Subject: transfer switch for our standby power panels

We build distribution panels for farms, clinics and pumping stations that have a standby generator. We need an automatic transfer switch in one piece. It connects a three-phase load to the mains or to the generator, and protects that load against overload and short circuit (IEC 60947-6-1). The neutral is not switched. We expect to take 20,000 a year.

The ratings are 400 V, 50 Hz and 63 A continuous, with 5 kA breaking capacity and 6 kV impulse. Our panels stand upright indoors, at -5 to +40 °C. Both supplies must never be joined, even if a contact has welded. Once the set delay has passed, a transfer may take 3 s at most. If both supplies die, the switch stays where it is. It should last 3,000 transfers.

It goes on our present panel, on four M5 screws 261 mm apart across and 142 mm apart in height. There is room for 310 mm width, 190 mm height and 140 mm depth, signal connectors included. One fitter holds it up while driving the screws, so please stay under 4 kg. Supply cables come from above and load cables from below, up to 25 mm². With the cables in, a finger must not reach live metal.

The fitter must be able to transfer by hand without power, but never while the automatic is on. The front should show each supply's state, and whether each side is really open. We also need a start contact for the generator, a fire input and a serial port.

If one side's contacts wear out, our workshop wants to replace that side and keep the rest.

Our target for works cost is 70 euros, assembled and tested.

---

**What the switch must survive**

Three cases set the design. The first is 63 A without pause at 40 °C. The second is a 5 kA short circuit, where a pole faces at least a phase peak of 400/√3 × √2 = 327 V. The third is a welded contact on the side that should open: the other side must then be unable to close. The 6 kV impulse asks for 5.5 mm of clearance.

**Two breakers, not two contactors**

Contactors have no overload release, so a three-pole breaker would still be needed behind them. That makes nine poles to pay for instead of six, and a held coil drops out when both supplies die. I let the breakers do the switching. Their toggles stay where they are put, and every phase has one pair of contacts per supply.

All six poles are alike, 18 mm wide, which is 120,000 poles a year. Each three-pole breaker hangs on its own short 35 mm rail, so a worn side comes off as a unit.

**Side by side, with the drive between**

A pole is 82 mm high. Two breakers end to end need 164 mm, and the terminal blocks add 23 and 13 mm. That is 200 mm, over the 190 allowed. Side by side, with centres 77 mm either side of the middle, they leave 100 mm between them for a 60 mm gearmotor, the controller above it and the load terminals below.

The carrier is a drawn steel tray 2 mm thick with a 9 mm rim. Its flat face weighs 276 × 162 × 2 mm × 7.85 g/cm³ = 0.70 kg. At 3 mm, face and rim would add about 0.4 kg and use up the mass reserve.

**One motor, and one cam that blocks the other breaker**

A motor for each breaker would leave the interlock to wiring. It would also add 0.5 kg to a unit of about 3.6 kg and break the 4 kg limit. One bought gearmotor (230 V, 15 rpm, 2 N m) therefore turns one C45 steel cam 90° either way from OFF.

Each breaker's toggles are tied by a 4 mm rod in a steel yoke. The rod's ball end reaches the cam.
- **Closing:** the cam's single tongue lifts one rod.
- **Opening:** the far flank of a notch pushes the rod down again.
- **Blocking:** the rim has a radius of 25 mm. An open breaker's rod clears it by 0.2 mm, but to close it would have to pass 22 mm from the shaft. The rim is 3 mm in its way.

If a weld holds the first rod up, the flank can't pass it. The motor stalls before the tongue reaches the other rod.

At mid-throw, 2 N m at 23.2 mm gives 86 N on the tongue, 79 N of it upward. The yoke needs about 40 N, an estimate. At the start of the lift the slant of tongue and yoke leaves only about 44 N, so that point must be measured. If the yoke needs more there, the tongue's shape or the motor must change.

**Inside a pole**

A wire link stands 14° past dead centre when closed, so the toggle holds itself. The link pushes a latch on the contact carrier. A bimetal or a coil's plunger frees the latch, and the contacts open even if the yoke is held. If the contacts stick, the link also pulls the carrier open. That load, in a hot pole, is why the carrier is PPS-GF40.

The contacts open 17.5° about a pin 20 mm away. At the tip's nearest edge this gives 5.6 mm.

The arc runs into 13 steel plates. With the runner behind them they make 13 gaps, so at a phase peak each takes 327/13 = 25 V.

**The copper**

Supply links are 8 × 2.5 mm: 63 A/20 mm² = 3.2 A/mm². The short strips inside a pole are 8 × 1.5 mm and run at 5.3 A/mm². Three load bars join like phases of both breakers and end in one block at the bottom.

To fit the height, the bars cross with only 2.1 mm between bare faces. Each therefore carries 0.4 mm of epoxy. Wider spacing would push the bars up towards the breakers' lower clamps.

**Hand work and honest indication**

A red slider moves 21 mm. On the left it covers the hand socket. Moved right, it uncovers the socket and its switch takes the motor out of circuit. The handle's 9 mm hexagon has one corner cut off, so it always points at the true position. It parks in the left cover.

A green flag drops into each window only in the last 15° of the yoke's way to OFF. A welded pole should stop the yoke just short of that, so that the window stays red.

**Control**

Each supply feeds its own fused 12 V module, so either keeps the controller alive. Mains parts hang below an insulating tray, the control board lies above. Four pluggable terminals carry lamps, generator start, fire input and serial port.

**Processes at 20,000 a year**

- **Sheet steel and copper** are stamped, many in progressive dies. Apart from the drawn tray, the shapes keep one thickness and plain bends.
- **Shells, covers and blocks** are injection moulded in flame-retardant grades, with draft and walls of mostly 1.3 to 3 mm. Each pole shell parts in the pole's middle plane, so one core forms all its ribs.
- **Clamp screws, plungers and cores** are cold headed.
- **Contact tips** are pressed and sintered from two different silver composites, so that they don't weld to each other readily.
- **Bought:** gearmotor, microswitches, display, connectors, braids, fusible resistors and standard fasteners.

**Order of assembly**

1. Load each pole case and close it with its lid. Join three poles with a trip bar and four rivets.
2. Press nuts and dowels into the plate. Screw on the rails, then the drive on its bracket, then cam and hub.
3. Fit breakers, cheeks, yokes and rods. Slotted cheek feet let each breaker be set along its rail against the cam.
4. Fit load bars, load block and supply blocks with their links, then the supplies' sensing resistors.
5. Fit the centre housing, slide in the controller and snap on the front.
6. Add signal plugs, flag guides, flags, side covers and handle.

**Check against the brief**

The model doesn't yet have the relays, capacitor and 12 V modules, the handle's torque limit or a window that shows an opening after a trip, all named below.

- **Size:** met within 310 × 190 × 140 mm. 276 wide, 172 high over the signal plugs, 124 deep from plate rim to slider knob.
- **Mass under 4 kg:** not shown yet. The specification is 3.4 kg; the pieces add up to about 3.6 kg, without the wiring and the relays, capacitor and 12 V modules. These must be weighed and stay under 0.4 kg.
- **Panel screws:** met, 261 × 142 mm, slots for M5.
- **Transfer in 3 s:** to be tested; at the motor's 90°/s the 180° take 2.0 s.
- **Never both supplies:** to be tested for the motor, which should stall against a welded pole. Missed for the hand: a handle forced beyond about 4 N m, an estimate, can break the carrier behind a weld, and the other side can then be closed. Before release the handle must get a torque limit that allows a transfer but gives way before a carrier breaks, tried on a welded pole. It must take hold again in one position only, or the handle would point wrong after slipping.
- **Neutral not switched:** met, each breaker has three poles.
- **Stays put without power:** met, the toggles rest past dead centre.
- **63 A at 40 °C:** to be tested; losses are put at 30 W.
- **Down to -5 °C:** transfers and tripping are to be tested cold.
- **5 kA, 6 kV and trip curve:** to be tested. The coated crossings of the load bars are the weak place for the impulse, and the open contacts have only 0.1 mm in hand over 5.5 mm. Before release the epoxy must prove itself as solid insulation, or insulating sheet must go between the bars. The pole's tolerances must be added up, and the contacts open further if these use up the 0.1 mm.
- **3,000 transfers:** to be tested.
- **IEC 60947-6-1:** not shown; the type tests are still to be done.
- **25 mm² cable:** met for stranded cable, about 6.6 mm thick. The mouths are 8.6 × 7 mm and open upward for the supplies, downward for the load. Fine-stranded cable can be thicker than 7 mm and is to be tested; if it doesn't go in, the mouths and the clamps' travel must grow.
- **Finger safety:** to be tested with the standard finger.
- **Hand transfer, barred in automatic:** the bar is met. The transfer is to be tested with the handle's torque limit, as the hand also turns the motor's gears.
- **Supply state shown:** display provided; function to be tested.
- **True opening shown:** to be tested. A welded pole should stop the yoke after at most 60 of its 76°, an estimate, and the flag starts to drop at 61°. Missed after a trip, when an open side shows red until the switch is turned to OFF. Before release the buyer must accept this, or the window must show that opening too.
- **Generator start, fire input, serial port:** terminals provided; function to be tested.
- **Replaceable side:** met, but it is bench work. Covers, controller, housing, blocks, bars, flag guide and yoke come off first.
- **70 euros:** not costed; parts, assembly and testing must be priced before release. One motor, six equal poles and stamped or moulded parts serve it.

Trade-off I accept: the flags fall by their own weight, so the unit must hang upright.

design.py (build123d, millimetres) builds the pieces and their assembly, and ends with product, the parts list, where each made piece names the folder of its shop programs. Its other words: bodies: what moves as one, the first standing still; joins: how the copies of a body hold; joints: a tree, each at 0 in the pose drawn; stops: copies that meet at the end of a range; couples: gears, screws, belts and cables; followers: pushed along until they touch; springs: their two ends; order: each copy with the way it comes from, and how far; show: about six seconds of the product at work; stands: false if it is held, hung or bolted down; mounted: what a wall, door or bench holds; pushed: stays until it is moved on; slings: cloth or cord fast to two bodies; limbs: a latch, tab or flap that bends as part of its piece; yearly: how many are made in a year; spec: the ratings, loads, sizes and flows of such a product; drives: what moves each axis; tools: tool points with their payload; harnesses: wires and cables with their ends, holds and runs, cut to length. Part 1 of 4:

FILE: design.py
"""Monoblock automatic transfer switch, 400 V, 63 A, three poles, class CB.

Covers and drive are built lying on their backs: X across, Y up, Z the depth in front of the base plate.
The pieces of a breaker pole lie on their sides: X up from the breaker's middle, Y forward from the rail, Z across.
"""
from functools import cache
from math import atan2, cos, degrees, dist, hypot, radians, sin, sqrt, tan

from build123d import *


CUT = Mode.SUBTRACT
DRAFT = 0.6
WALL = 2
THROUGH = 100  # length of a cut that runs out at its far end
M2, M3, M4, M5 = 2, 3, 4, 5  # tapped holes are drawn at the thread's size
M3_CLEAR, M4_CLEAR = 3.4, 4.5
PLAY = 0.1  # of a hole round its pin, and of a guide
RUN = 0.2  # of a moulded hole that turns on its pin
LEAD_IN = 0.4  # chamfer on shafts and bores
BOSS_D, PILOT_D = 5.6, 2.4  # for 2.9 tapping screws
BOARD_T, BOARD_HOLE, BOARD_CORNER = 1.6, 3.2, 1.5
FIBRE_T = 0.8  # sheet for arc chutes and insulation
TIGHT = 0.04  # holds a tab, peg or tongue in insulation for handling; once fitted, each is shut in or barbed
WASHER_T, WAVE_T = 1, 0.5  # ISO 7089 M5 and DIN 137

# Base plate
PLATE_W, PLATE_H, PLATE_T, PLATE_RIM, PLATE_BEND, PLATE_CORNER = 276, 162, 2, 9, 1, 4
MOUNT_X, MOUNT_Z, MOUNT_SLOT = 130.5, (10, 152), (9.5, 5.8)  # slots for M5, the lower pair
EARTH_AT = (104, 8.3)
CLINCH_BODY, CLINCH_SHANK, CLINCH_H, CLINCH_DEEP = {M4: 7.9, M5: 8.7}, {M4: 5.4, M5: 6.4}, 2, 0.9  # clinch nuts behind the plate
DOWEL_D, DOWEL_L, DOWEL_TIGHT = 3, 6, 0.02  # they set the height of both rails to the motor bracket

# Terminal blocks: IEC 60999 lift clamps for 25 mm2
PITCH = 18
BLOCK_X, BLOCK_Z, BLOCK_H, BLOCK_D, BLOCK_END = 86, 145, 13, 46, 11.2
LOAD_Z, LOAD_EAR_X = 9.3, 33.5
FLANGE_TOP, FLANGE_T, FLANGE_SCREW, EAR_T = 16.2, 7, 11.5, 4
BARRIER_T, BARRIER_D, BARRIER_R, BARRIER_EDGE, BARRIER_INSET = 2.6, 29, 8, 0.7, 0.2
WELL_D, WELL_DEEP, WELL_TAPER, TROUGH, DRIVER_HOLE = 10.2, 1.2, 25, (7.6, 0.6), 6.5  # the IEC 60529 finger stays 1.5 off the screw's head
CELL = (15, 9.4)  # room for a cage
MOUTH_W, MOUTH_H = 8.6, 7
BAR_W, BAR_T, BAR_D = 8, 2.5, 25.5  # tongues in all clamps; BAR_D is their rear face
BARB = (0.45, 3)  # height and length
PAWL_L, PAWL_T, PAWL_SLIT = 9, 1.2, 1  # spring arms in the supply block's wall, which the barbs push aside
HOOD_END, HOOD_T, HOOD_RIB = 9.6, 2, (2.6, 43)  # in front of a neutral tongue: reach from the screw, thickness, width and depth of its rib
CAGE_W, CAGE_H, CAGE_L, CAGE_T, CAGE_LAP = 10, 9.6, 9, 1.8, 8.2
CLAMP_M, CLAMP_PITCH, CLAMP_L, CLAMP_HEAD_D, CLAMP_HEAD_H = M5, 0.8, 11, 8, 2.6
CLAMP_SLOT, CLAMP_POINT = (1.3, 1.2), 0.5  # width and depth of the slot, for an ISO 2380 blade 1.2 x 6.5; chamfer of the tip
RECESS_SPAN, RECESS_WING, RECESS_CORE, RECESS_DEEP, RECESS_TIP = 4.6, 1.1, 2.1, 2.2, 0.5  # ISO 4757 H2, for a PH2 bit; its wings end square
CELL_ROOF = BAR_D + BAR_T + CLAMP_L + CLAMP_HEAD_H + 0.1
SENSE_Z, SENSE_PAD, LUG_T = 131.5, 11, 0.8  # tapped pad for the ring lug of a sensing wire
TAP_D, TAP_L, TAP_OFF = 5.6, 25, 7.5  # the fusible resistor that stands on each lug, and its distance from the screw
LOAD_RUNS, LOAD_RUN_W = ((30.1, 34), (25.5, 45.5), (20.9, 57)), 9  # height and depth of each load bar, which has 0.4 of epoxy on it
LOAD_SENSE = (-32, LOAD_RUNS[0][1] + LOAD_RUN_W / 2)  # across and depth: the sensing screw on the first load bar

# Side covers
BODY_Z = 16
SIDE_IN, SIDE_OUT, SIDE_TOP, SIDE_D, SIDE_DRAFT = 48.1, 135.7, 138.5, 71, 1
NOTCH_X, NOTCH_Z, NOTCH_R = 125.5, 129, 4.5
BULGE_X, BULGE_FLAT, BULGE_D, BULGE_R = 126.7, (54, 100), 92, 23
GROOVE_W, GROOVE_DEEP = 1.7, 0.7
GROOVE_Z, SMILE_Z, SMILE_W, SMILE_DROP = (98.8, 95), 67, 28, 7.5
PANE_X, PANE_Z, PANE, LABEL_Z = 87.5, 80.3, 11, 67.8
PANE_FLANGE = (18, 13, 1.2)
TOP_EAR = (131.2, 135)
LOW_EAR_X, LOW_EAR_Z, EAR_W = (56, 118), 10.3, 10
GAS_SLOT, GAS_X, GAS_PITCH = (3, 14), (70, 88), 5  # two groups of three
DOCK_AT, DOCK_H = (105, 8.8), 12  # where the handle is parked
DOCK_FINGER, DOCK_ROOT, DOCK_BEAD, DOCK_RAMP = 3.4, 1.5, (4, 10.8), 35  # a finger of the holder snaps into a notch of the shank, and lets go at 7 to 12 N

# Centre housing and front cover
HOUSE_W, HOUSE_TOP, HOUSE_CORNER, SEAM_D, SEAM_BREAK, FRONT_D, BROW_R = 96, 161, 1.6, 100, 0.3, 112, 4
VENT_D, VENT = (67, 76, 85), (76, 2.5)
PLUG_X, PLUG_D, PLUG_PITCH, PLUG_WAYS = 34.6, (24, 52), 5.08, 3
HEADER, HEADER_TOP = (8.6, 17.2, 12), 161.5
PLUG_NOSE, PLUG_BODY = (6.4, 8), (15.2, 10.5)
POST, POST_TOP, POST_FOOT, POST_OUT = 1, -1, (2, 1), 0.5  # the header's square contacts, which stand outside its middle
PLUG_POLES = [(POST_OUT, (k - (PLUG_WAYS - 1) / 2) * PLUG_PITCH) for k in range(PLUG_WAYS)]
HOUSE_EAR_X, HOUSE_SCREW = 42.7, (24, 112)
SIDE_CORE = 44.5  # the side openings are cored in to here
SILL_T = 1.5  # the lower wall, which passes 0.6 under the coat of the lowest load bar on its way in
SIDE_OPENING = [(18.6, -1), (134, -1), (132, 67), (112, 67), (95, 86.5), (50, 86.5), (37, 67), (18.1, 67)]  # height, depth
SNAP_Z, SNAP_W, SNAP_T, SNAP_D, SNAP_BARB, SNAP_PLAY = (40, 130), 8, 1.4, 92.5, 0.6, 0.15
PANEL_W, PANEL_Z, PANEL_DEEP = 90, (101, 148.5), 0.5
LCD_Z, LCD_WINDOW, LCD_VIEW = 126, (62, 36), (57, 32)
LCD, LCD_FLANGE, LCD_CORNER, GASKET_T = (70, 42, 5), (67, 41, 1.3), 2, 1
KEY_X, KEY_Z, KEY_PITCH, KEY, KEY_PROUD, KEY_TRAVEL = 40.3, 118.5, 8, (7, 3.9), 1, 0.2
KEY_FLANGE, KEY_PLAY = (6.3, 7.4, 1.1), 0.3  # the play keeps the cover from pressing a key
TACT = (4.2, 3.2, 1.8, 2.5)  # length, width, case height, overall height
TACT_BUTTON = (2.2, 1)  # diameter, and height of its foot
DECK_D = 103  # the bosses of the front cover end here
DISPLAY_BOARD = (88, 101, 156)  # width, lower and upper edge
DISPLAY_SCREWS = [(s * 39, z) for s in (-1, 1) for z in (105, 152)]
SHAFT_Z, SHAFT_HOLE, RING_D, RING_H, DIAL_R = 64, 13.5, 23.5, 1.6, 15
TRIM_X, TRIM_Z, TRIM_R = 40.5, 68.4, 6
ARROW_Z, ARROW = 39, [(4, -0.7), (14.5, -0.7), (14.5, -1.5), (18.2, 0), (14.5, 1.5), (14.5, 0.7), (4, 0.7)]

# Mode slider
SLIDER_Z, SLOT, SCOOP, KNOB_W, KNOB_H, KNOB_D = 28.5, (31.4, 8), (36.4, 14.4, 2.5), 10.4, 7.7, 115
SLIDER_TRAVEL = SLOT[0] - KNOB_W
SLIDER_X, SLIDER_SPAN, SLIDER_D, SLIDER_T = (-38, 17), (20.5, 74), 105.4, 2
SLIDER_BEARING = SLIDER_D + SLIDER_T + PLAY
GUIDE_W, GUIDE_TOP = 88, 87
GUIDE_SCREWS = [(s * 41.3, z) for s in (-1, 1) for z in (25, 68)]
DETENT_Z, DETENT_SEAT, DETENT_RAMP, DETENT_FLOOR, BALL_D = 46, 2.6, 25, 96, 3  # the knob moves at about 5 N
DETENT_DEEP = DETENT_SEAT / 2 * tan(radians(DETENT_RAMP))
BALL_AT = SLIDER_D + DETENT_DEEP - BALL_D / 2 / cos(radians(DETENT_RAMP))
MODE_X, MODE_PRESS = -31.5, 0.9

# Controller: two level boards back to back on an insulating tray, low voltage above and mains below; places are (x, depth)
STACK_W, STACK_D, STACK_GAP = 84, (5, 92), 11  # width, rear and front edge, room between the boards
CONTROL_Z = HEADER_TOP - HEADER[2] - BOARD_T
POWER_Z = CONTROL_Z - STACK_GAP
CONTROL_SCREWS = [(s * 37.5, d) for s in (-1, 1) for d in (38, 72)]
POWER_SCREWS = [(s * 37.5, d) for s in (-1, 1) for d in (10, 85.5)]
TRAY_T, TRAY_HALF, TRAY_END, TRAY_LIP, TRAY_ARM = 1.6, 44.7, 89, 9, (24, 12)
CATCH_X, CATCH_W, CATCH_Z, CATCH_D, CATCH_WINDOW = 36, 8, 154, EAR_T + 0.2, 0.5  # lugs of the housing that take the tray's lip
BUS_AT, BUS_WAYS, BUS_PITCH, BUS_BASE, BUS_PIN = (-19.5, 88), 10, 2.54, 2.5, (0.64, 6)  # the connector between the boards
SUPPLY_SOCKETS, MOTOR_SOCKET, SWITCH_SOCKET = ((-26.1, 22.1), (24.1, 22.1)), (-4, 11.2), (6, 87.5)  # under the power board
FLAT_X, FLAT_D, FLAT_Z, MODE_SOCKET = 18, 86, 113, (-26, 110)  # sockets of the flat cable, and of the mode switch behind the display board
MOTOR_OUTLET, MOTOR_OUTLET_H = 36, 1.5  # behind the motor's face, and above its gear case
TIE_AT, LEG_TIE, TIE_SLOT, TIE_SPAN = (24, 88.5), (78, 28), (4.5, 2.5), 6.4  # wire ties on the motor bracket: on its deck (x, height), on its left leg (height, depth)
TRUNK, FORK_IN, SUPPLY_TIE = (62, 120), 10, 46  # depth and height of the sensing wires, how far inward of its tap each joins them, and the depth of their tie on the bracket
# The shrouded mains sockets have 7, 8 and 9 ways, and the plugs' spare cavities are blanked: a longer plug meets the shroud, a shorter one a post
SUPPLY_PINS = [{"L3": 1, "N": 3, "L1": 5, "L2": 7}, {"L3": 1, "N": 3, "L1": 6, "L2": 8}]
MOTOR_PINS, MOTOR_KEY_POST = {"AC_LOAD": 1, "AC_TO_II": 5, "AC_TO_I": 7, "AC_COMMON": 9}, 4
POST_PITCH, SOCKET_PEG, SOCKET_PEG_D = 3.96, (-1.5, 3.4), 1.4  # JST VH; its peg, from the first post
SWITCH_PINS = [("GND", "II.C"), ("AT_II", "II.NO"), ("LIMIT_II", "II.NC"), ("GND", "off.C"), ("AT_OFF", "off.NO"), ("GND", "I.C"), ("AT_I", "I.NO"), ("LIMIT_I", "I.NC")]
FLAT_PINS = ["COLUMN_1", "COLUMN_2", "ROW_1", "ROW_2", "ROW_3", "ROW_4", "LIGHT", "LCD_CS", "LCD_RST", "LCD_A0", "SCK", "MOSI", "GND", "+3V3", "+12V", "AUTO"]

# Breakers: DIN 43880 outline on an EN 60715 rail 35 x 7.5
RAIL_W, RAIL_H, RAIL_TROUGH, RAIL_T, RAIL_BEND = 35, 7.5, 27, 1, 0.8
RAIL_L, RAIL_HOLES, RAIL_PINS = 50, 25, 41
BREAKER_X, BREAKER_Z, BREAKER_W = 77, 73, 3 * PITCH
POLE_END, POLE_SHOULDER, POLE_NOSE, POLE_FRONT, POLE_FOOT, POLE_RECESS = 41, 44, 22.5, 61.5, -5.5, 17.7
POLE_HALF, POLE_ROOM, POLE_WALL = PITCH / 2, 7.7, 1.5
POLE_CLAMP, POLE_BAR = 34.5, BAR_D - RAIL_H
STRIP_T, STRIP_END = 1.5, 39.3
STRIP_Y = POLE_BAR + BAR_T + STRIP_T / 2
CLAMP_WALL = (28.3, 29.5)  # between each clamp and the mechanism
RIVETS, RIVET_D, RIVET_SEAT, RIVET_GRIP = [(-33, 2.7), (37.7, -2.2), (19.2, 58.2), (-19.2, 45.8)], 2, 3.8, 51
RIVET_HOLE = RIVET_D + PLAY
LAP, LAP_FROM, LAP_TO = POLE_WALL / 2, -29, -3.7
LAP_H, LAP_SPIGOT, LAP_PLAY = 5, 3.8, 0.15
HOOK_WALL, FOOT_FLOOR, CLIP_FLOOR = 19.6, -4, -4.3  # inner faces of the foot
POLE_RIBS = [  # from, to, rear, front, distance of the top from the pole's middle plane
    (-40, -19, 0, 1.5, 0), (-33.2, -32, -2.9, 0.5, 0),  # roof and spring seat of the rail clip
    (-CLAMP_WALL[1], -CLAMP_WALL[0], 8.8, 43, 0), (-40, -29, 8.8, 10, 0), (-40, -29, 37, 38.2, 0),  # lower clamp
    (*CLAMP_WALL, 8.8, 43, 0), (29, 40, 8.8, 10, 0), (29, 40, 37, 38.2, 0),  # upper clamp
    (23.7, 24.9, -4.5, 8.4, 0), (27.5, 29, -4.5, 9.5, 0), (24, 28, 1.4, 2.6, 0),  # calibration nut
    (-23.8, -21.7, 2.6, 3.6, 2.5),  # holds the arc runner's tail down
    (-24.8, -23.6, 1, 20, 5), (-8.4, -7.2, 1, 21, 5), (-20, -12, 1, 2.7, 5), (-14.8, -11, 24.7, 25.7, 5),  # arc chute
    (-23.5, -22.3, 30, 43, 4.6), (-3.1, -2, 29.5, 38, 4.8), (-21.5, -6, 42.4, 43.6, 3),  # coil frame
    (-2.4, -0.1, 19, 24, 2), (11.5, 15, 12.9, 14.4, 2),  # anvil in the fixed contact, rest of the arc runner
    (-2.5, 0.5, 31.7, 32.9, 4.8), (-2.5, 0.5, 36.1, 37.3, 4.8), (8.8, 10.1, 33, 36, 4.8),  # seat of the opening spring, stop of the open carrier
    (8.6, 14.5, 50.2, 51.8, 4.55)]  # keeps the latch on its pin, and the carrier from tilting

# Toggle mechanism of a pole; outlines are about the main pin, with the contacts closed
AXLE, AXLE_D, MAIN_PIN, MAIN_PIN_D, MAIN_PIN_L, LATCH_PIN_L = (-12, 54.5), 3, (6, 41.5), 3, 16, 8
THROW, DRUM_R, LEVER_W, TOGGLE_W, TOGGLE_WEB = 38, 7.5, 4, 9, 2
AXLE_SLEEVE = 5.2  # case and lid sheathe the earthed axle inside the toggle's hub: 9 through air from the link
CRANK_R, CRANK_ON = 5.5, -23  # 14 degrees past dead centre when closed; at OFF the link stands 0.7 off the tooth, so the latch resets
LATCH_PIVOT, LINK_END, LATCH_T, CATCH_R, CATCH = (7.3, 8.5), (0, 10.2), 1.2, 13, (105.5, 108.5)
TOOTH_RAKE, TOOTH_TIP = 25, 0.8  # the link pushes the freed latch aside, over the whole tooth, up to a friction of 0.65
LINK_D, LINK_Z, LINK_LEGS, TRACK_W, PIN_D = 2, 6.5, (9, 13.9), 2.4, 1.5
TRACK_SLOPE = 12  # of the link's straight track: the pressure angle is 51 degrees at OFF, and less from there on
SHELF_R, SHELF_W, SHELF = 8.9, 1.2, (60, 110)  # on the carrier: it keeps the link up to the tooth, and its end stops the latch's heel
TAIL_R, TAIL_SLANT, TAIL_END = 11.6, 18, -1.1  # the underside of the latch's tail, which rests on the carrier's horn
LAYER = (2.3, 4.4)  # trip lever on one side of the contact, carrier on the other
HUB_R, HUB_SPAN = 3.2, (1.4, 6.4)
OPENING, WIPE, TRIP, FOLD = 17.5, 5, 7, 17  # turns of the contact, of the carrier once the tips touch, of trip lever and latch
SWING, OVERSWING = OPENING + WIPE, 1.5  # of the carrier, and beyond that as the toggle passes dead centre
TRIP_BAR, TRIP_BAR_D, TRIP_PEG = (-4.8, 4.6), 2, (16, -12.4)
TRIP_SLACK = 0.35  # round the trip bar: a bimetal frees only its own latch, and that pole's springs trip the other two
CONTACT_W, CONTACT_T, CONTACT_ARM, CONTACT_EYE, TIP = 5, 2.5, 20, 7, (1, 4, 3.5)
BRAID_T, BRAID_W, BRAID_WELD = 3, 4, 4.5
SPRING_ARM, SPRING_SEATS = -7, (2.1, 8.1)
OPENER_Y, OPENER_Z, OPENER_SEATS = -7, -6, (-8, 1.5)
RESET_AT, RESET_SLANT, RESET_L, RESET_Z, RESET_PIP = (4.3, -1.8), 35, 8, LAYER[1] - LATCH_T / 2, 1.2  # the trip spring has an arm of 6.7 on the latch, 3.9 on the lever

# Trip units and arc chute
COIL_Y, COIL_X, COIL_R, COIL_WIRE, COIL_PITCH, COIL_TURNS, LEAD_Y = 33.7, -18.65, 5.6, 3.2, 3.4, 3.5, 25.5
FRAME_X, FRAME_Y, FRAME_T, FRAME_W = (-21, -4.4), (29, 41.1), 1.2, 12
TUBE_D, TUBE_NECK, TUBE_BORE, TUBE_FLOOR, TUBE_DRAFT, SPIGOT_D = 7.8, 6.9, 5.5, 1, 0.5, 4
CORE_D, CORE_L, CORE_BORE, CORE_TIGHT = 5.85, 3.4, 1.7, 0.05
PLUNGER_D, PLUNGER_L, PLUNGER_CHAMFER, PLUNGER_CUP, PLUNGER_CUP_D, PLUNGER_TRAVEL = 5, 15, 0.3, 5.5, 3.1, 3
PLUNGER_X = FRAME_X[1] - CORE_L - PLUNGER_TRAVEL - PLUNGER_L  # it stands through the frame's rear leg over its whole travel, so only the core pulls on it
STRIKER_L, STRIKER_TIP, PIN_TIGHT = 20, -0.7, 0.015
STRIKER_FOOT = STRIKER_TIP - STRIKER_L - PLUNGER_X  # the floor of its hole in the plunger
ARC_PLATES, ARC_PITCH, ARC_T, ARC_L, ARC_W, ARC_TAB, CHUTE_AT = 13, 1.6, 0.8, 15, 13.4, 5, (-16, 13.7)
SHIELD = [(-8, 1.8), (-0.5, 1.8), (10.5, 12.8), (10.5, 15), (15, 15), (15, 25.5), (0.5, 25.5), (0.5, 18.4), (-3, 18.4), (-3, 23), (-8, 23)]
SHIELD_Z, SHIELD_PEGS, SHIELD_PEG_D, SHIELD_POST_D = BAR_W / 2 + 0.05, [(-0.5, 10), (8.5, 20.5)], 1.8, 3.2
BIMETAL_X, BIMETAL_Y, BIMETAL_T, BIMETAL_FOOT = 19.6, (2, 31), 1, 7  # 0.4 milliohm; it trips at a rise of about 105 K
RUNNER_Y, RUNNER_T = 2.05, 1
STRIP_X = BIMETAL_X + BIMETAL_T + STRIP_T / 2
STRIP_LEG = [(25.5, STRIP_Y), (STRIP_X, BIMETAL_FOOT), (STRIP_X, -1.2)]  # knee, ankle and toe of the upper strip, which carries the bimetal
KNEE_SEAT, TOE_SEAT = (22, 17.8, 23.5), (-1, 0.8)  # the shell grips it at both, without play: from, rear and front; rear and front
ADJUST_Y, ADJUST_NUT_X, ADJUST_L = 5.5, 25.1, 10  # the screw sets the strip between its seats, 2.5 a turn at the bimetal's tip; the nut bears on the outer rib of its pocket
CLIP_W, CLIP_TRAVEL, CLIP_SEAT, CLIP_TAIL, CLIP_Y = 14, 2.6, -23, -47, (-4.2, -3)
HOOK_X, HOOK_Y, HOOK_HEEL = 15.5, (-2.4, -1.2), 18.5  # both hooks of the DIN foot

# Yokes and drive
AXLE_Z, AXLE_DEPTH = BREAKER_Z + AXLE[0], RAIL_H + AXLE[1]
CHEEK_T, CHEEK_FOOT, CHEEK_FOOT_W, CHEEK_SCREW = 1.5, 28, 12, 8
CHEEK_X, CHEEK_HALF, CHEEK_ARCH, CHEEK_SHOULDER, CHEEK_CROWN = BREAKER_W / 2 + FIBRE_T, CHEEK_FOOT + CHEEK_FOOT_W / 2, 24, 46, (17, AXLE_DEPTH + 5)
CHEEK_HOLES = [(s * AXLE[0], AXLE_DEPTH) for s in (-1, 1)]
CHEEK_FLOAT, CHEEK_SETTING = 0.6, 1  # slots: the axle finds the breaker's depth, and the breaker is set along its rail with a feeler between rod and cam
YOKE_T, YOKE_W, YOKE_WEB, YOKE_IN = 1.5, 10, 20.2, CHEEK_X + CHEEK_T + 0.2
YOKE_OUT = YOKE_IN + YOKE_T
ROD_D, ROD_R, ROD_TIP, ROD_END, CLIP_T = 4, 16, 24, 114, 0.6
ROD_PLAY, ROD_GROOVE, AXLE_GROOVE, AXLE_END, AXLE_HEAD = 0.05, 3.2, 2.3, YOKE_OUT + 2, (5, 1.2)
CLIP_GROOVE, AXLE_SEAT = CLIP_T + 0.05, -YOKE_OUT - 0.4
AXLE_CLIP, ROD_CLIPS = YOKE_OUT + 0.35, (-YOKE_OUT - 0.35, 0.35 - YOKE_IN)  # from the breaker's middle toward the cam; the rod has no groove where the cam bends it
ROD_RISE = ROD_R * sin(radians(THROW))
ROD_Z, ROD_DEPTH = AXLE_Z - ROD_RISE, AXLE_DEPTH + ROD_R * cos(radians(THROW))
FLAG_W, FLAG_H, FLAG_T, FLAG_D, FLAG_PLAY = 15, 15, 1.5, 86.5, 0.2
FLAG_PIVOT, FLAG_AXLE, FLAG_SWING = (121, 50), (3, 10), 23
STAND_X, STAND_Z, STAND_T, STAND_DECK = 121, (73, 100), 1.8, 1.4  # the flag's guide stands on the base plate, outside the breaker
MOTOR_D, MOTOR_L, MOTOR_FACE, MOTOR_PCD, MOTOR_THREAD, MOTOR_BOSS = 60, 58, 60, 48, 8, 12
MOTOR_SHAFT, MOTOR_SHAFT_L, MOTOR_BEARING = 7, 15, 10
BRACKET_T, BRACKET_LEG, BRACKET_Z, BRACKET_FOOT, BRACKET_HOLES = 2.5, 33.5, (55, 94), 47, 41.5
BRACKET_NOTCH = (19, 66)  # width and upper end: it keeps the left leg 9 off the bare lead of the load's tap
BRACKET_SCREWS, BRACKET_PINS = ([(s * BRACKET_HOLES, z) for s in (-1, 1) for z in heights] for heights in ((68, 85), (60,)))
SLEEVE_D, COLLAR_D, SLEEVE_FLATS, SLEEVE_STEPS, CROSS_PIN, CROSS_PIN_D = 12, 14, 10, (63, 71, 86), 67, 3
SLEEVE_BORE, SLEEVE_DRILL = MOTOR_FACE + MOTOR_SHAFT_L + 0.5 - SLEEVE_STEPS[0], (6.8, 13.5)  # reamed depth; drilled size and depth
SLEEVE_DRILL_TIP = SLEEVE_DRILL[1] + SLEEVE_DRILL[0] / 2 / tan(radians(118 / 2))
CAM_D, CAM_T, CAM_TONGUE, CAM_NOTCH, CAM_GAP, FLATS_PLAY = 73.3, 6, 32, 54, 0.2, 0.15  # the notch in degrees from the tongue
CAM_R = round(hypot(ROD_TIP, SHAFT_Z - ROD_Z) - ROD_D / 2 - CAM_GAP, 1)  # the rim bars the rod of the open breaker
TONGUE_HALF = round(AXLE_Z + ROD_RISE - SHAFT_Z - ROD_D / 2 - 0.15, 1)
LOBE_BASE, LOBE_R, LOBE_SLOPE = 9.5, 11.3, 42
HUB_D, HUB_SEAT_D, HUB_FLOOR, HUB_END, HEX, HEX_KEY = 15, 18, 89, 104.5, 9, 1
HANDLE_SHANK, HANDLE_L, HANDLE_W, HANDLE_T = 27, 42, 11.5, 7
MICRO, MICRO_OFFSET, MICRO_PROUD, MICRO_HOLES, MICRO_TRAVEL = (19.8, 9.5, 6.4), 2.5, 1.6, (9.5, 6.6), 1.2
MICRO_TAGS, MICRO_TAG_L, MICRO_BUTTON, MICRO_HOLE, MICRO_PAD = {"C": -8, "NO": 0, "NC": 8}, 3.5, (3.6, 3, 4), 2.35, 1.6
LIMIT_AT, LIMIT_R, OFF_R = 102, 9.8, 10.4  # a limit switch is set in the play of its screws to trip at 88 degrees, with the toggles 10 past dead centre
MICRO_PLACES = ((-LIMIT_AT, LIMIT_R, -1), (0, OFF_R, 1), (LIMIT_AT, LIMIT_R, 1))  # for I, OFF and II: bearing, radius, and -1 if it is turned over
MICRO_SPOTS = [(MICRO_OFFSET + s * MICRO_HOLES[0] / 2, MICRO_PROUD + MICRO_HOLES[1]) for s in (-1, 1)]

SIDES = (-1, 1)
POLE_X = [s * BREAKER_X + k * PITCH for s in SIDES for k in (-1, 0, 1)]
WAY_X = [s * BLOCK_X + (k - 1.5) * PITCH for s in SIDES for k in range(4)]
FIELD_CLAMPS = [(x, BLOCK_Z) for x in WAY_X] + [(k * PITCH, LOAD_Z) for k in (-1, 0, 1)]
KEYS = [(s * KEY_X, KEY_Z + k * KEY_PITCH) for s in SIDES for k in range(4)]
MOUNT_SPOTS = [(s * MOUNT_X, z) for s in SIDES for z in MOUNT_Z]
BLOCK_SCREWS = [(s * BLOCK_X + k * PITCH, BLOCK_Z + FLANGE_SCREW) for s in SIDES for k in (-1.5, 1.5)] + [(s * LOAD_EAR_X, LOAD_Z) for s in SIDES]
COVER_SCREWS = [(s * x, z) for s in SIDES for x, z in (TOP_EAR, *((x, LOW_EAR_Z) for x in LOW_EAR_X))]
RAIL_SCREWS = [(s * BREAKER_X + k * RAIL_HOLES / 2, BREAKER_Z) for s in SIDES for k in SIDES]
DOWELS = [(s * BREAKER_X + k * RAIL_PINS / 2, BREAKER_Z) for s in SIDES for k in SIDES] + BRACKET_PINS
CHEEK_SCREWS = [(s * BREAKER_X + k * (CHEEK_X + CHEEK_SCREW), BREAKER_Z + j * CHEEK_FOOT) for s in SIDES for k in SIDES for j in SIDES]
HOUSE_SCREWS = [(s * HOUSE_EAR_X, LOW_EAR_Z) for s in SIDES] + [(s * HOUSE_SCREW[0], HOUSE_SCREW[1]) for s in SIDES]
STAND_SCREWS = [(s * (STAND_X + 7), z) for s in SIDES for z in (STAND_Z[0] + 5, STAND_Z[1] - 5)]
FRAME_SCREWS = RAIL_SCREWS + CHEEK_SCREWS + BRACKET_SCREWS  # steel on steel, in clinch nuts
EAR_SCREWS = BLOCK_SCREWS + COVER_SCREWS + HOUSE_SCREWS + STAND_SCREWS  # on plastic ears at 0.8 N m, a quarter of what strips the plate's three threads

# Coil springs: wire, outside diameter, fitted length, free length, active coils
SPRINGS = {
    "Contact spring": (0.55, 3.6, SPRING_SEATS[1] - SPRING_SEATS[0], 7.5, 4.5),
    "Trip spring": (0.25, 2.4, RESET_L, 10, 10),
    "Opening spring": (0.4, 2.8, OPENER_SEATS[1] - OPENER_SEATS[0], 12, 11),
    "Plunger spring": (0.35, 2.8, PLUNGER_CUP + PLUNGER_TRAVEL, 12, 11),  # curve C: the solenoid trips at 6 to 8 In
    "Clip spring": (0.35, 2.5, 8.95, 10.5, 10),
    "Detent spring": (0.35, 2.8, 7.3, 9.3, 8)}


def polar(r, angle, centre=(0, 0)):
    return (centre[0] + r * cos(radians(angle)), centre[1] + r * sin(radians(angle)))


def turned(point, angle, centre=(0, 0)):
    """A point given about the centre, turned about it."""
    return polar(hypot(*point), degrees(atan2(point[1], point[0])) + angle, centre)


def by_trip_spring(*points):
    """Points given along and across the trip spring, from its seat on the lever."""
    return [(*turned(p[:2], RESET_SLANT, RESET_AT), *p[2:]) for p in points]


def link_stroke():
    """How far the end of the link runs back along its track when the toggle goes to OFF."""
    along, off = turned((CRANK_OFF[0] - END_CLOSED[0], CRANK_OFF[1] - END_CLOSED[1]), -TRACK_SLOPE)
    return -along - sqrt(LINK_L**2 - off**2)


CRANK_CLOSED, CRANK_OFF = (polar(CRANK_R, CRANK_ON + a, AXLE) for a in (0, 2 * THROW))
END_CLOSED = turned(LINK_END, 0, MAIN_PIN)
LINK_L = dist(CRANK_CLOSED, END_CLOSED)
LINK_STROKE = link_stroke()
END_OFF = polar(-LINK_STROKE, TRACK_SLOPE, END_CLOSED)
LINK_SWING = degrees(atan2(MAIN_PIN[0] - END_OFF[0], END_OFF[1] - MAIN_PIN[1]))
FIXED_X = MAIN_PIN[0] - CONTACT_W / 2 - 2 * TIP[0]
MOTOR_SCREWS = [polar(MOTOR_PCD / 2, a) for a in (45, 135, 225, 315)]
SWITCH_SCREWS = [turned((s * x, r + y), a) for a, r, s in MICRO_PLACES for x, y in MICRO_SPOTS]


# ---------------------------------------------------------------- sketches and features
def level(z):
    return Plane.XY.offset(z)


def across(x):
    """Sketch in Y and Z, looking along X."""
    return Plane.YZ.offset(x)


def upright(y):
    """Sketch in X and Z; it extrudes toward -Y."""
    return Plane.XZ.offset(-y)


def outline(points, on=Plane.XY, r=0):
    """A closed outline through (x, y) or (x, y, corner radius)."""
    spots = [Vector(p[0], p[1]) for p in points]
    if sum(a.cross(b).Z for a, b in zip(spots, spots[1:] + spots[:1])) < 0:
        return outline(points[::-1], on, r)
    corners = []
    for k, spot in enumerate(spots):
        radius = points[k][2] if len(points[k]) > 2 else r
        back, ahead = (spots[k - 1] - spot).normalized(), (spots[(k + 1) % len(spots)] - spot).normalized()
        if radius:
            half = radians(back.get_angle(ahead)) / 2
            crown = spot + (back + ahead).normalized() * (radius / sin(half) - radius)
            corners.append((spot + back * radius / tan(half), crown, spot + ahead * radius / tan(half)))
        else:
            corners.append((spot,))
    with BuildSketch(on) as sketch:
        with BuildLine():
            for last, corner in zip(corners[-1:] + corners, corners):
                if (corner[0] - last[-1]).length > 1e-5:
                    Line(last[-1], corner[0])
                if len(corner) > 1:
                    ThreePointArc(*corner)
        make_face()
    return sketch.sketch


def rect(x0, x1, y0, y1, on=Plane.XY, r=0):
    return outline([(x0, y0), (x1, y0), (x1, y1), (x0, y1)], on, r)


def pads(w, h, spots=((0, 0),), on=Plane.XY, r=0):
    with BuildSketch(on) as sketch:
        with Locations(*spots):
            RectangleRounded(w, h, r) if r else Rectangle(w, h)
    return sketch.sketch


def discs(d, spots=((0, 0),), on=Plane.XY):
    with BuildSketch(on) as sketch:
        with Locations(*spots):
            Circle(d / 2)
    return sketch.sketch


def slots(length, width, spots=((0, 0),), on=Plane.XY, turn=0):
    with BuildSketch(on) as sketch:
        with Locations(*spots):
            SlotOverall(length, width, rotation=turn)
    return sketch.sketch


def arc_slot(r, span, width, on=Plane.XY):
    with BuildSketch(on) as sketch:
        SlotArc(Edge.make_three_point_arc(*(polar(r, a) for a in (span[0], sum(span) / 2, span[1]))), width)
    return sketch.sketch


def hexagon(flats, spot=(0, 0), on=Plane.XY):
    with BuildSketch(on) as sketch:
        with Locations(spot):
            RegularPolygon(flats / 2, 6, major_radius=False)
    return sketch.sketch


def keyed_hexagon(flats, on):
    """The corner toward -X is cut off, so the handle enters the hub one way only."""
    with BuildSketch(on) as sketch:
        RegularPolygon(flats / 2, 6, major_radius=False)
        with Locations((HEX_KEY - flats / 2, 0)):
            Rectangle(flats, flats, align=(Align.MAX, Align.CENTER), mode=CUT)
    return sketch.sketch


def two_flats(play, on=Plane.XY):
    """The section of the shaft sleeve that cam, switch cam and hub are keyed on."""
    with BuildSketch(on) as sketch:
        Circle((SLEEVE_D + play) / 2)
        Rectangle(SLEEVE_FLATS + play, 2 * SLEEVE_D, mode=Mode.INTERSECT)
    return sketch.sketch


def strip(path, t, r, on=Plane.XY):
    """The edge view of a strip t thick, bent along the centre line with inside radius r."""
    spots = [Vector(*p) for p in path]
    ways = [(b - a).normalized() for a, b in zip(spots, spots[1:])]
    faces = {1: [], -1: []}
    for spot, before, after in zip(spots, ways[:1] + ways, ways + ways[-1:]):
        mitre = Vector(0, 0, 1).cross(before + after) / (1 + before.dot(after))
        bend = before.cross(after).Z
        for side, points in faces.items():
            point = spot + mitre * side * t / 2
            points.append((point.X, point.Y, 0 if abs(bend) < 1e-9 else r if bend * side > 0 else r + t))
    return outline(faces[-1] + faces[1][::-1], on)


def mirrored(points):
    """A whole outline from its right half."""
    return points + [(-p[0], *p[1:]) for p in points[::-1] if p[0]]


def drafted(sketch, height, mode=Mode.ADD, draft=DRAFT):
    """A moulded feature: the sketch is extruded and narrows by the draft as it goes."""
    solids = []
    for face in sketch.faces():
        root = Plane(face.center(), z_dir=face.normal_at() * height)
        prism = Solid.extrude(face, root.z_dir * abs(height))
        solids.append(prism.draft([f for f in prism.faces() if abs(f.normal_at().dot(root.z_dir)) < 0.5], root, draft))
    add(solids, mode=mode)


def lean(height, draft=DRAFT):
    return height * tan(radians(draft))


def lead_in(d, spots, z, size=LEAD_IN):
    """Chamfers the mouths of holes that open upward at z."""
    add([Pos(*spot, z - 2 * size) * Solid.make_cone(d / 2 - size, d / 2 + size, 2 * size) for spot in spots], mode=CUT)


def turn(profile, mode=Mode.ADD):
    """A round feature from its half section (radius, z)."""
    revolve(outline(profile, Plane.XZ), Axis.Z, mode=mode)


# ---------------------------------------------------------------- frame
def make_base_plate():
    """A shallow drawn tray with closed corners; the tips of the screws stay inside its rim."""
    with BuildPart() as part:
        extrude(rect(-PLATE_W / 2, PLATE_W / 2, 0, PLATE_H, r=PLATE_CORNER), -PLATE_RIM)
        fillet(part.edges().group_by(Axis.Z)[-1], PLATE_BEND + PLATE_T)
        offset(amount=-PLATE_T, openings=part.faces().sort_by(Axis.Z)[0])
        extrude(slots(*MOUNT_SLOT, MOUNT_SPOTS, turn=90), -PLATE_T, mode=CUT)
        extrude(discs(M4, EAR_SCREWS), -PLATE_T, mode=CUT)
        extrude(discs(DOWEL_D - DOWEL_TIGHT, DOWELS), -PLATE_T, mode=CUT)
        extrude(discs(CLINCH_SHANK[M4], FRAME_SCREWS), -PLATE_T, mode=CUT)
        extrude(discs(CLINCH_SHANK[M5], [EARTH_AT]), -PLATE_T, mode=CUT)
    return part.part


def make_rail():
    web, lip = (RAIL_TROUGH - RAIL_T) / 2, RAIL_H - RAIL_T / 2
    with BuildPart() as part:  # EN 60715 hat rail
        extrude(strip([(-RAIL_W / 2, lip), (-web, lip), (-web, RAIL_T / 2), (web, RAIL_T / 2), (web, lip), (RAIL_W / 2, lip)], RAIL_T, RAIL_BEND, across(0)), RAIL_L / 2, both=True)
        extrude(discs(M4_CLEAR, [(s * RAIL_HOLES / 2, 0) for s in SIDES]), RAIL_T, mode=CUT)
        extrude(discs(DOWEL_D + PLAY, [(s * RAIL_PINS / 2, 0) for s in SIDES]), RAIL_T, mode=CUT)
    return part.part


def make_cheek():
    """Stands beside a breaker and carries the axle; with both holes it serves on either side."""
    toe, bend, arch_r, corner = CHEEK_SCREW + 5, 1, 2, 3
    inner, mid = CHEEK_HALF - CHEEK_FOOT_W, CHEEK_T / 2
    profile = mirrored([(inner, CHEEK_ARCH, arch_r), (inner, -CHEEK_T), (CHEEK_HALF, -CHEEK_T), (CHEEK_HALF, CHEEK_SHOULDER, corner), (*CHEEK_CROWN, corner)])
    with BuildPart() as part:
        extrude(strip([(mid, CHEEK_CROWN[1]), (mid, mid), (toe, mid)], CHEEK_T, bend, upright(0)), CHEEK_HALF, both=True)
        extrude(outline(profile, across(0)), THROUGH, mode=Mode.INTERSECT)
        extrude(slots(AXLE_D + PLAY + CHEEK_FLOAT, AXLE_D + PLAY, CHEEK_HOLES, across(0), 90), CHEEK_T, mode=CUT)
        extrude(slots(M4_CLEAR + CHEEK_SETTING, M4_CLEAR, [(CHEEK_SCREW, s * CHEEK_FOOT) for s in SIDES]), CHEEK_T, mode=CUT)
    return part.part


def make_cheek_liner():
    """Insulates the earthed cheek from the breaker, and shuts the slot of its trip bar."""
    rear, corner, hole = RAIL_H + 0.5, 3, 4
    with BuildPart() as part:
        extrude(outline(mirrored([(CHEEK_HALF, rear, 1), (CHEEK_HALF, CHEEK_SHOULDER, corner), (*CHEEK_CROWN, corner)]), across(0)), -FIBRE_T)
        extrude(discs(hole, CHEEK_HOLES, across(0)), -FIBRE_T, mode=CUT)
    return part.part


# ---------------------------------------------------------------- terminals and bars
def way_spots(ways):
    return [((k - (ways - 1) / 2) * PITCH, 0) for k in range(ways)]


def clamp_cells(ways):
    with BuildPart() as part:
        drafted(pads(CELL[0] + 2 * lean(CELL_ROOF), CELL[1] + 2 * lean(CELL_ROOF), way_spots(ways), r=0.9), CELL_ROOF)
    return part.part


def terminal_body(ways):
    """A row of clamp cells, open to the rear; cables come in from +Y and tongues from -Y."""
    spots = way_spots(ways)
    with BuildPart() as part:
        drafted(pads((ways - 1) * PITCH + 2 * BLOCK_END, BLOCK_H + lean(BLOCK_D)), BLOCK_D)
        fillet(part.edges().group_by(Axis.Z)[-1], 0.5)
        add(clamp_cells(ways), mode=CUT)
        drafted(pads((ways - 1) * PITCH, TROUGH[0], on=level(BLOCK_D)), -TROUGH[1], CUT)
        drafted(discs(WELL_D, spots, level(BLOCK_D)), -WELL_DEEP, CUT, WELL_TAPER)
        extrude(discs(DRIVER_HOLE, spots, level(CELL_ROOF)), BLOCK_D - CELL_ROOF, mode=CUT)
        extrude(pads(MOUTH_W, MOUTH_H, [(x, BAR_D - MOUTH_H / 2) for x, _ in spots], upright(0)), -BLOCK_H, mode=CUT)
        extrude(pads(BAR_W, BAR_T - TIGHT, [(x, BAR_D + BAR_T / 2) for x, _ in spots], upright(0)), BLOCK_H, mode=CUT)
    return part.part


def pawl_slit(x, side):
    """Frees the spring arm on one edge of a tongue; the arm's root is at the rear."""
    near, far, root, tip = BAR_W / 2, BAR_W / 2 + PAWL_T, BAR_D - PAWL_L, BAR_D + BAR_T
    slit = [(near - PAWL_SLIT, root), (near, root), (near, tip), (far, tip), (far, root), (far + PAWL_SLIT, root),
            (far + PAWL_SLIT, tip + PAWL_SLIT), (near - PAWL_SLIT, tip + PAWL_SLIT)]
    return outline([(x + side * u, depth) for u, depth in slit], upright(0), 0.4 * PAWL_SLIT)


def tongue_hood():
    """A neutral tongue has no second clamp: this keeps a screwdriver's thrust from tipping it in its slot."""
    wall, face, (rib_t, rib_end) = BLOCK_H / 2 - 0.5, BAR_D + BAR_T, HOOD_RIB
    rib = [(-wall, face), (-HOOD_END, face), (-HOOD_END, face + HOOD_T), (-wall, rib_end)]
    with BuildPart() as part:
        drafted(rect(-rib_t / 2, rib_t / 2, PLAY - HOOD_END, -wall, level(face + HOOD_T / 2)), rib_end - face)
        extrude(outline(rib, across(0)), rib_t, both=True, mode=Mode.INTERSECT)
        drafted(pads(BAR_W, HOOD_T, [(0, face + (HOOD_T - TIGHT) / 2)], upright(-wall)), HOOD_END - wall)
    return part.part


def make_supply_block():
    seat_w, seat_l, seat_y = 8.6, 10, FLANGE_SCREW + 0.6
    core_h, core_y, core_w, end_core_w, end_core_x = 7.6, FLANGE_SCREW - 0.8, 42, 3, 34.3  # the flange is cored from the rear
    half, root, hood = 1.5 * PITCH + BLOCK_END, BLOCK_H / 2 - 0.5, tongue_hood()
    screws, end = [(s * 1.5 * PITCH, FLANGE_SCREW) for s in SIDES], half - BARRIER_T / 2 - BARRIER_INSET
    with BuildPart() as barrier:
        drafted(rect(-BARRIER_T / 2, BARRIER_T / 2, root, FLANGE_TOP - BARRIER_INSET, level(FLANGE_T)), BARRIER_D - FLANGE_T)
        fillet(barrier.edges().group_by(Axis.Z)[-1].sort_by(Axis.Y)[-1], BARRIER_R)
        fillet(barrier.edges().filter_by(GeomType.LINE, reverse=True), BARRIER_EDGE)
    with BuildPart() as part:
        drafted(rect(-half, half, root, FLANGE_TOP), FLANGE_T)
        with Locations(*[(x, 0) for x in (-end, -PITCH, 0, PITCH, end)]):
            add(barrier.part)
        drafted(pads(seat_w, seat_l, [(x, seat_y) for x, _ in screws], level(FLANGE_T)), EAR_T - FLANGE_T, CUT)
        drafted(pads(core_w, core_h, [(0, core_y)], r=0.6), FLANGE_T - WALL, CUT)
        drafted(pads(end_core_w, core_h, [(s * end_core_x, core_y) for s in SIDES], r=0.6), FLANGE_T - WALL, CUT)
        extrude(discs(M4_CLEAR, screws), EAR_T, mode=CUT)
        add(terminal_body(4))
        with Locations(*way_spots(4)[::3]):
            add(hood)
        for x, _ in way_spots(4):
            for s in SIDES:
                extrude(pawl_slit(x, s), BLOCK_H, mode=CUT)
    return part.part


def make_load_block():
    ear_x, barrier_l, barrier_y = LOAD_EAR_X - 0.5, 3, BLOCK_H / 2 + 1
    with BuildPart() as part:
        add(terminal_body(3))
        drafted(pads(EAR_W, EAR_W, [(s * ear_x, 0) for s in SIDES]), EAR_T)
        extrude(discs(M4_CLEAR, [(s * LOAD_EAR_X, 0) for s in SIDES]), EAR_T, mode=CUT)
        drafted(pads(BARRIER_T, barrier_l, [(s * PITCH / 2, barrier_y) for s in SIDES]), BARRIER_D)
    return part.part


def make_cage():
    """A folded ring, laser-welded along both edges of its lap; the thread runs through both ends."""
    side, lap, end = (CAGE_W + CAGE_T) / 2, CAGE_H + CAGE_T / 2, CAGE_LAP / 2
    over, floor = lap + CAGE_T + 0.02, -CAGE_T / 2
    with BuildPart() as part:
        extrude(strip([(end, lap), (-side, lap), (-side, floor), (side, floor), (side, over), (-end, over)], CAGE_T, CAGE_T / 2, upright(0)), CAGE_L / 2, both=True)
        extrude(discs(CLAMP_M, on=level(CAGE_H)), CLAMP_L, mode=CUT)
    return part.part


def cross_outline(span):
    arm = span / 9
    return [turned(p, a) for a in (0, 90, 180, 270) for p in ((arm, -arm), (span / 2, -arm), (span / 2, arm))]


def cross_recess(top, span, deep):
    with BuildPart() as recess:
        extrude(outline(cross_outline(span), level(top)), -deep)
        turn([(0, top - deep), (span / 5, top - deep), (span / 2 - 0.05, top), (0, top)], Mode.INTERSECT)
    add(recess.part, mode=CUT)


def clamp_recess():
    """Four wings, and between them the four flats that take the core of the bit."""
    half, root = RECESS_WING / 2, RECESS_CORE / sqrt(2) - RECESS_WING / 2
    return [turned(p, a) for a in (0, 90, 180, 270) for p in ((root, -half), (RECESS_SPAN / 2, -half), (RECESS_SPAN / 2, half), (root, half))]


def make_clamp_screw():
    shank, head, top, floor = CLAMP_M / 2, CLAMP_HEAD_D / 2, level(CLAMP_HEAD_H), CLAMP_HEAD_H - RECESS_DEEP
    with BuildPart() as part:
        turn([(0, -CLAMP_L), (shank - CLAMP_POINT, -CLAMP_L), (shank, CLAMP_POINT - CLAMP_L), (shank, 0), (head, 0, 0.3), (head, CLAMP_HEAD_H, 0.5), (0, CLAMP_HEAD_H)])
        extrude(outline(clamp_recess(), top), -RECESS_DEEP, mode=CUT)
        turn([(0, floor - RECESS_TIP), (RECESS_CORE / 2, floor), (0, floor)], CUT)
        extrude(pads(CLAMP_HEAD_D, CLAMP_SLOT[0], on=top), -CLAMP_SLOT[1], mode=CUT)
    return part.part


def tongue(low):
    """A flat bar about its sensing screw, from the supply block down to low; two barbs catch behind the block's spring arms."""
    top, pad, shoulder, corner = BLOCK_Z + CAGE_L / 2 - SENSE_Z, SENSE_PAD / 2, 2, 1.2
    wall = BLOCK_Z - CELL[1] / 2 - lean(CELL_ROOF - BAR_D - BAR_T) - SENSE_Z
    barb = [(BAR_W / 2, wall, 0), (BAR_W / 2 + BARB[0], wall, 0.25), (BAR_W / 2, wall + BARB[1])]
    foot = [(BAR_W / 2, low), (BAR_W / 2, -pad), (pad, shoulder - pad)] if low < -pad else [(pad, low)]
    with BuildPart() as part:
        extrude(outline(mirrored(foot + [(pad, pad - shoulder), (BAR_W / 2, pad), *barb, (BAR_W / 2, top)]), r=corner), BAR_T)
        extrude(discs(M3), BAR_T, mode=CUT)
    return part.part


def make_supply_link():
    return tongue(BREAKER_Z + POLE_CLAMP - CAGE_L / 2 - SENSE_Z)


def make_neutral_tongue():
    return tongue(-SENSE_PAD / 2)


def load_bar(phase):
    """Joins like poles of both breakers to one load clamp"""
    (height, rear), bend, corner = LOAD_RUNS[phase], 2, 1.5
    mid, top = BAR_D + BAR_T / 2, BREAKER_Z - POLE_CLAMP + CAGE_L / 2
    with BuildPart() as part:
        extrude(pads(2 * BREAKER_X + BAR_W, BAR_T, [(0, height)], level(rear)), LOAD_RUN_W)
        for x, end in ((-BREAKER_X, top), (0, LOAD_Z - CAGE_L / 2), (BREAKER_X, top)):
            extrude(strip([(end, mid), (height, mid), (height, rear)], BAR_T, bend, across(x)), BAR_W / 2, both=True)
        fillet(part.edges().filter_by(Axis.Y).filter_by_position(Axis.Z, rear - PLAY, rear + LOAD_RUN_W + PLAY), corner)
    return part.part


def make_load_bar_l1():
    """The tab of the sensing lug lies against the pad on its rear edge."""
    (height, rear), x, edge = LOAD_RUNS[0], LOAD_SENSE[0] + PITCH, LOAD_SENSE[1] - SENSE_PAD / 2
    pad = [(x + u, depth) for u, depth in mirrored([(3, edge), (4.5, rear)])]
    with BuildPart() as part:
        add(load_bar(0))
        extrude(outline(pad, upright(height)), BAR_T / 2, both=True)
        extrude(discs(M3, [(x, LOAD_SENSE[1])], upright(height)), BAR_T, both=True, mode=CUT)
    return part.part


def make_load_bar_l2():
    return load_bar(1)


def make_load_bar_l3():
    return load_bar(2)


# ---------------------------------------------------------------- covers
def bulge(inset, end):
    """The hump over a breaker's toggles."""
    low, high, root = BULGE_FLAT[0] - BULGE_R + inset, BULGE_FLAT[1] + BULGE_R - inset, 60
    front, r = BULGE_D - inset, BULGE_R - inset
    with BuildPart() as part:
        extrude(outline([(low, root), (high, root), (high, front, r), (low, front, r)], across(SIDE_IN - 2 * WALL)), THROUGH)
        drafted(rect(0, end, 0, PLATE_H, level(SIDE_D - min(inset, WALL - 0.3))), BULGE_R + WALL, Mode.INTERSECT, SIDE_DRAFT)
    return part.part


def side_shape(inset):
    """The side cover as a solid, or with inset the room in it."""
    low_corner, top_corner, edge, hump_edge = 3.8, 2, 0.7, 1
    grow, start = lean(SIDE_D, SIDE_DRAFT) - inset, SIDE_IN - 3 * WALL
    plan = [(start, BODY_Z - grow), (SIDE_OUT + grow, BODY_Z - grow, low_corner - inset), (SIDE_OUT + grow, NOTCH_Z + grow, top_corner),
            (NOTCH_X + grow, NOTCH_Z + grow, NOTCH_R - grow), (NOTCH_X + grow, SIDE_TOP + grow, top_corner), (start, SIDE_TOP + grow)]
    with BuildPart() as hump:
        add(bulge(inset, BULGE_X - inset))
        if inset:
            extrude(hump.faces().sort_by(Axis.Z)[0], WALL / 2)
        else:
            fillet(hump.faces().sort_by(Axis.X)[-1].edges().sort_by(Axis.Z)[1:], hump_edge)
    with BuildPart() as part:
        drafted(outline(plan), SIDE_D - inset, draft=SIDE_DRAFT)
        if not inset:
            fillet(part.edges().group_by(Axis.Z)[-1], edge)
        add(hump.part)
    return part.part


def open_side():
    """Where a side cover ends; it leans with the wall of the centre housing."""
    return Plane((SIDE_IN, 0, SEAM_D), (0, 1, 0), (1, 0, -lean(1)))

@cache
def side_cover():
    flute_w, flute_l, label_deep = GROOVE_W + 0.2, 30, 0.3
    top_ear, low_ear_l, low_ear_z = (NOTCH_X - 1, SIDE_OUT + 0.4, NOTCH_Z - 3, TOP_EAR[1] + EAR_W / 2), 12, LOW_EAR_Z + 1.2
    half, clear = GROOVE_W / 2, 0.3
    face, above = level(BULGE_D), level(BULGE_D + PLAY)
    gas_slots = [(x + k * GAS_PITCH, BODY_Z + WALL / 2) for x in GAS_X for k in (-1, 0, 1)]
    with BuildSketch(above) as smile:
        with Locations((PANE_X, SMILE_Z + half)):
            Ellipse(SMILE_W / 2 + half, SMILE_DROP + GROOVE_W)
            Rectangle(2 * SMILE_W, SMILE_W, align=(Align.CENTER, Align.MIN), mode=CUT)
            Rectangle(THROUGH, GROOVE_W, align=(Align.CENTER, Align.MAX))
            Ellipse(SMILE_W / 2 - half, SMILE_DROP, mode=CUT)
    with BuildPart() as grooves:
        drafted(pads(flute_w, flute_l, [(x - PITCH / 2, GROOVE_Z[0] + flute_l / 2) for x in WAY_X[4:]], above), SIDE_D - BULGE_D + 2 * PLAY)
        extrude(pads(THROUGH, GROOVE_W, [(PANE_X, z) for z in GROOVE_Z], above), -WALL)
        extrude(smile.sketch, -WALL)
        add(bulge(GROOVE_DEEP, PLATE_W / 2 + WALL), mode=CUT)
    with BuildPart() as part:
        add(side_shape(0))
        add(grooves.part, mode=CUT)
        drafted(rect(*top_ear, r=2.5), EAR_T)
        drafted(pads(EAR_W, low_ear_l, [(x, low_ear_z) for x in LOW_EAR_X], r=2), EAR_T)
        add(side_shape(WALL), mode=CUT)
        # openings: toward the housing, for screws, window and label, over the supply block, and for the gas
        split(bisect_by=open_side(), keep=Keep.TOP)
        extrude(discs(M4_CLEAR, COVER_SCREWS[3:]), EAR_T, mode=CUT)
        extrude(pads(PANE, PANE, [(PANE_X, PANE_Z)], face), -WALL, mode=CUT)
        extrude(pads(PANE, PANE, [(PANE_X, LABEL_Z)], face, 0.6), -label_deep, mode=CUT)
        drafted(rect(0, WAY_X[-1] + BLOCK_END + clear, SIDE_TOP - 2 * WALL, SIDE_TOP + 2 * WALL), BLOCK_D + clear, CUT)
        drafted(pads(GAS_SLOT[0], 4 * WALL, gas_slots), GAS_SLOT[1], CUT)
    return part.part


def make_right_cover():
    return side_cover()


def dock_bead(axis, reach):
    """The two ramps of the holder's bead and of the handle's notch, out to so far under the shank's axis."""
    (crest, depth), run = DOCK_BEAD, (reach - DOCK_BEAD[0]) / tan(radians(DOCK_RAMP))
    return [(axis - reach, depth - run), (axis - crest, depth), (axis - reach, depth + run)]


def make_left_cover():
    socket, web_w, web_z, slit = HEX + 0.3, 6.5, BODY_Z - 0.5, 1  # holder of the handle
    x, z = DOCK_AT
    outer, inner = z - HEX / 2 - WALL, z - socket / 2 - lean(DOCK_H)
    with BuildPart() as finger:
        extrude(outline([(inner, 0), *dock_bead(z, socket / 2), (z - socket / 2, DOCK_H), (outer + lean(DOCK_H), DOCK_H), (outer, 0)], across(x)), DOCK_FINGER, both=True)
        drafted(pads(DOCK_FINGER, 2 * HEX, [DOCK_AT]), DOCK_H, Mode.INTERSECT)
    with BuildPart() as part:
        add(side_cover())
        drafted(hexagon(HEX + 2 * WALL, DOCK_AT), DOCK_H)
        drafted(pads(web_w, WALL, [(x, web_z)]), DOCK_H)
        drafted(hexagon(socket, DOCK_AT, level(DOCK_H)), -DOCK_H, CUT)
        drafted(pads(DOCK_FINGER + 2 * slit, HEX, [(x, outer)], level(DOCK_H)), DOCK_ROOT - DOCK_H, CUT)
        extrude(rect(x - DOCK_FINGER / 2 - slit / 2, x + DOCK_FINGER / 2 + slit / 2, inner, z), DOCK_ROOT, mode=CUT)
        add(finger.part)
        mirror(about=Plane.YZ, mode=Mode.REPLACE)
    return part.part
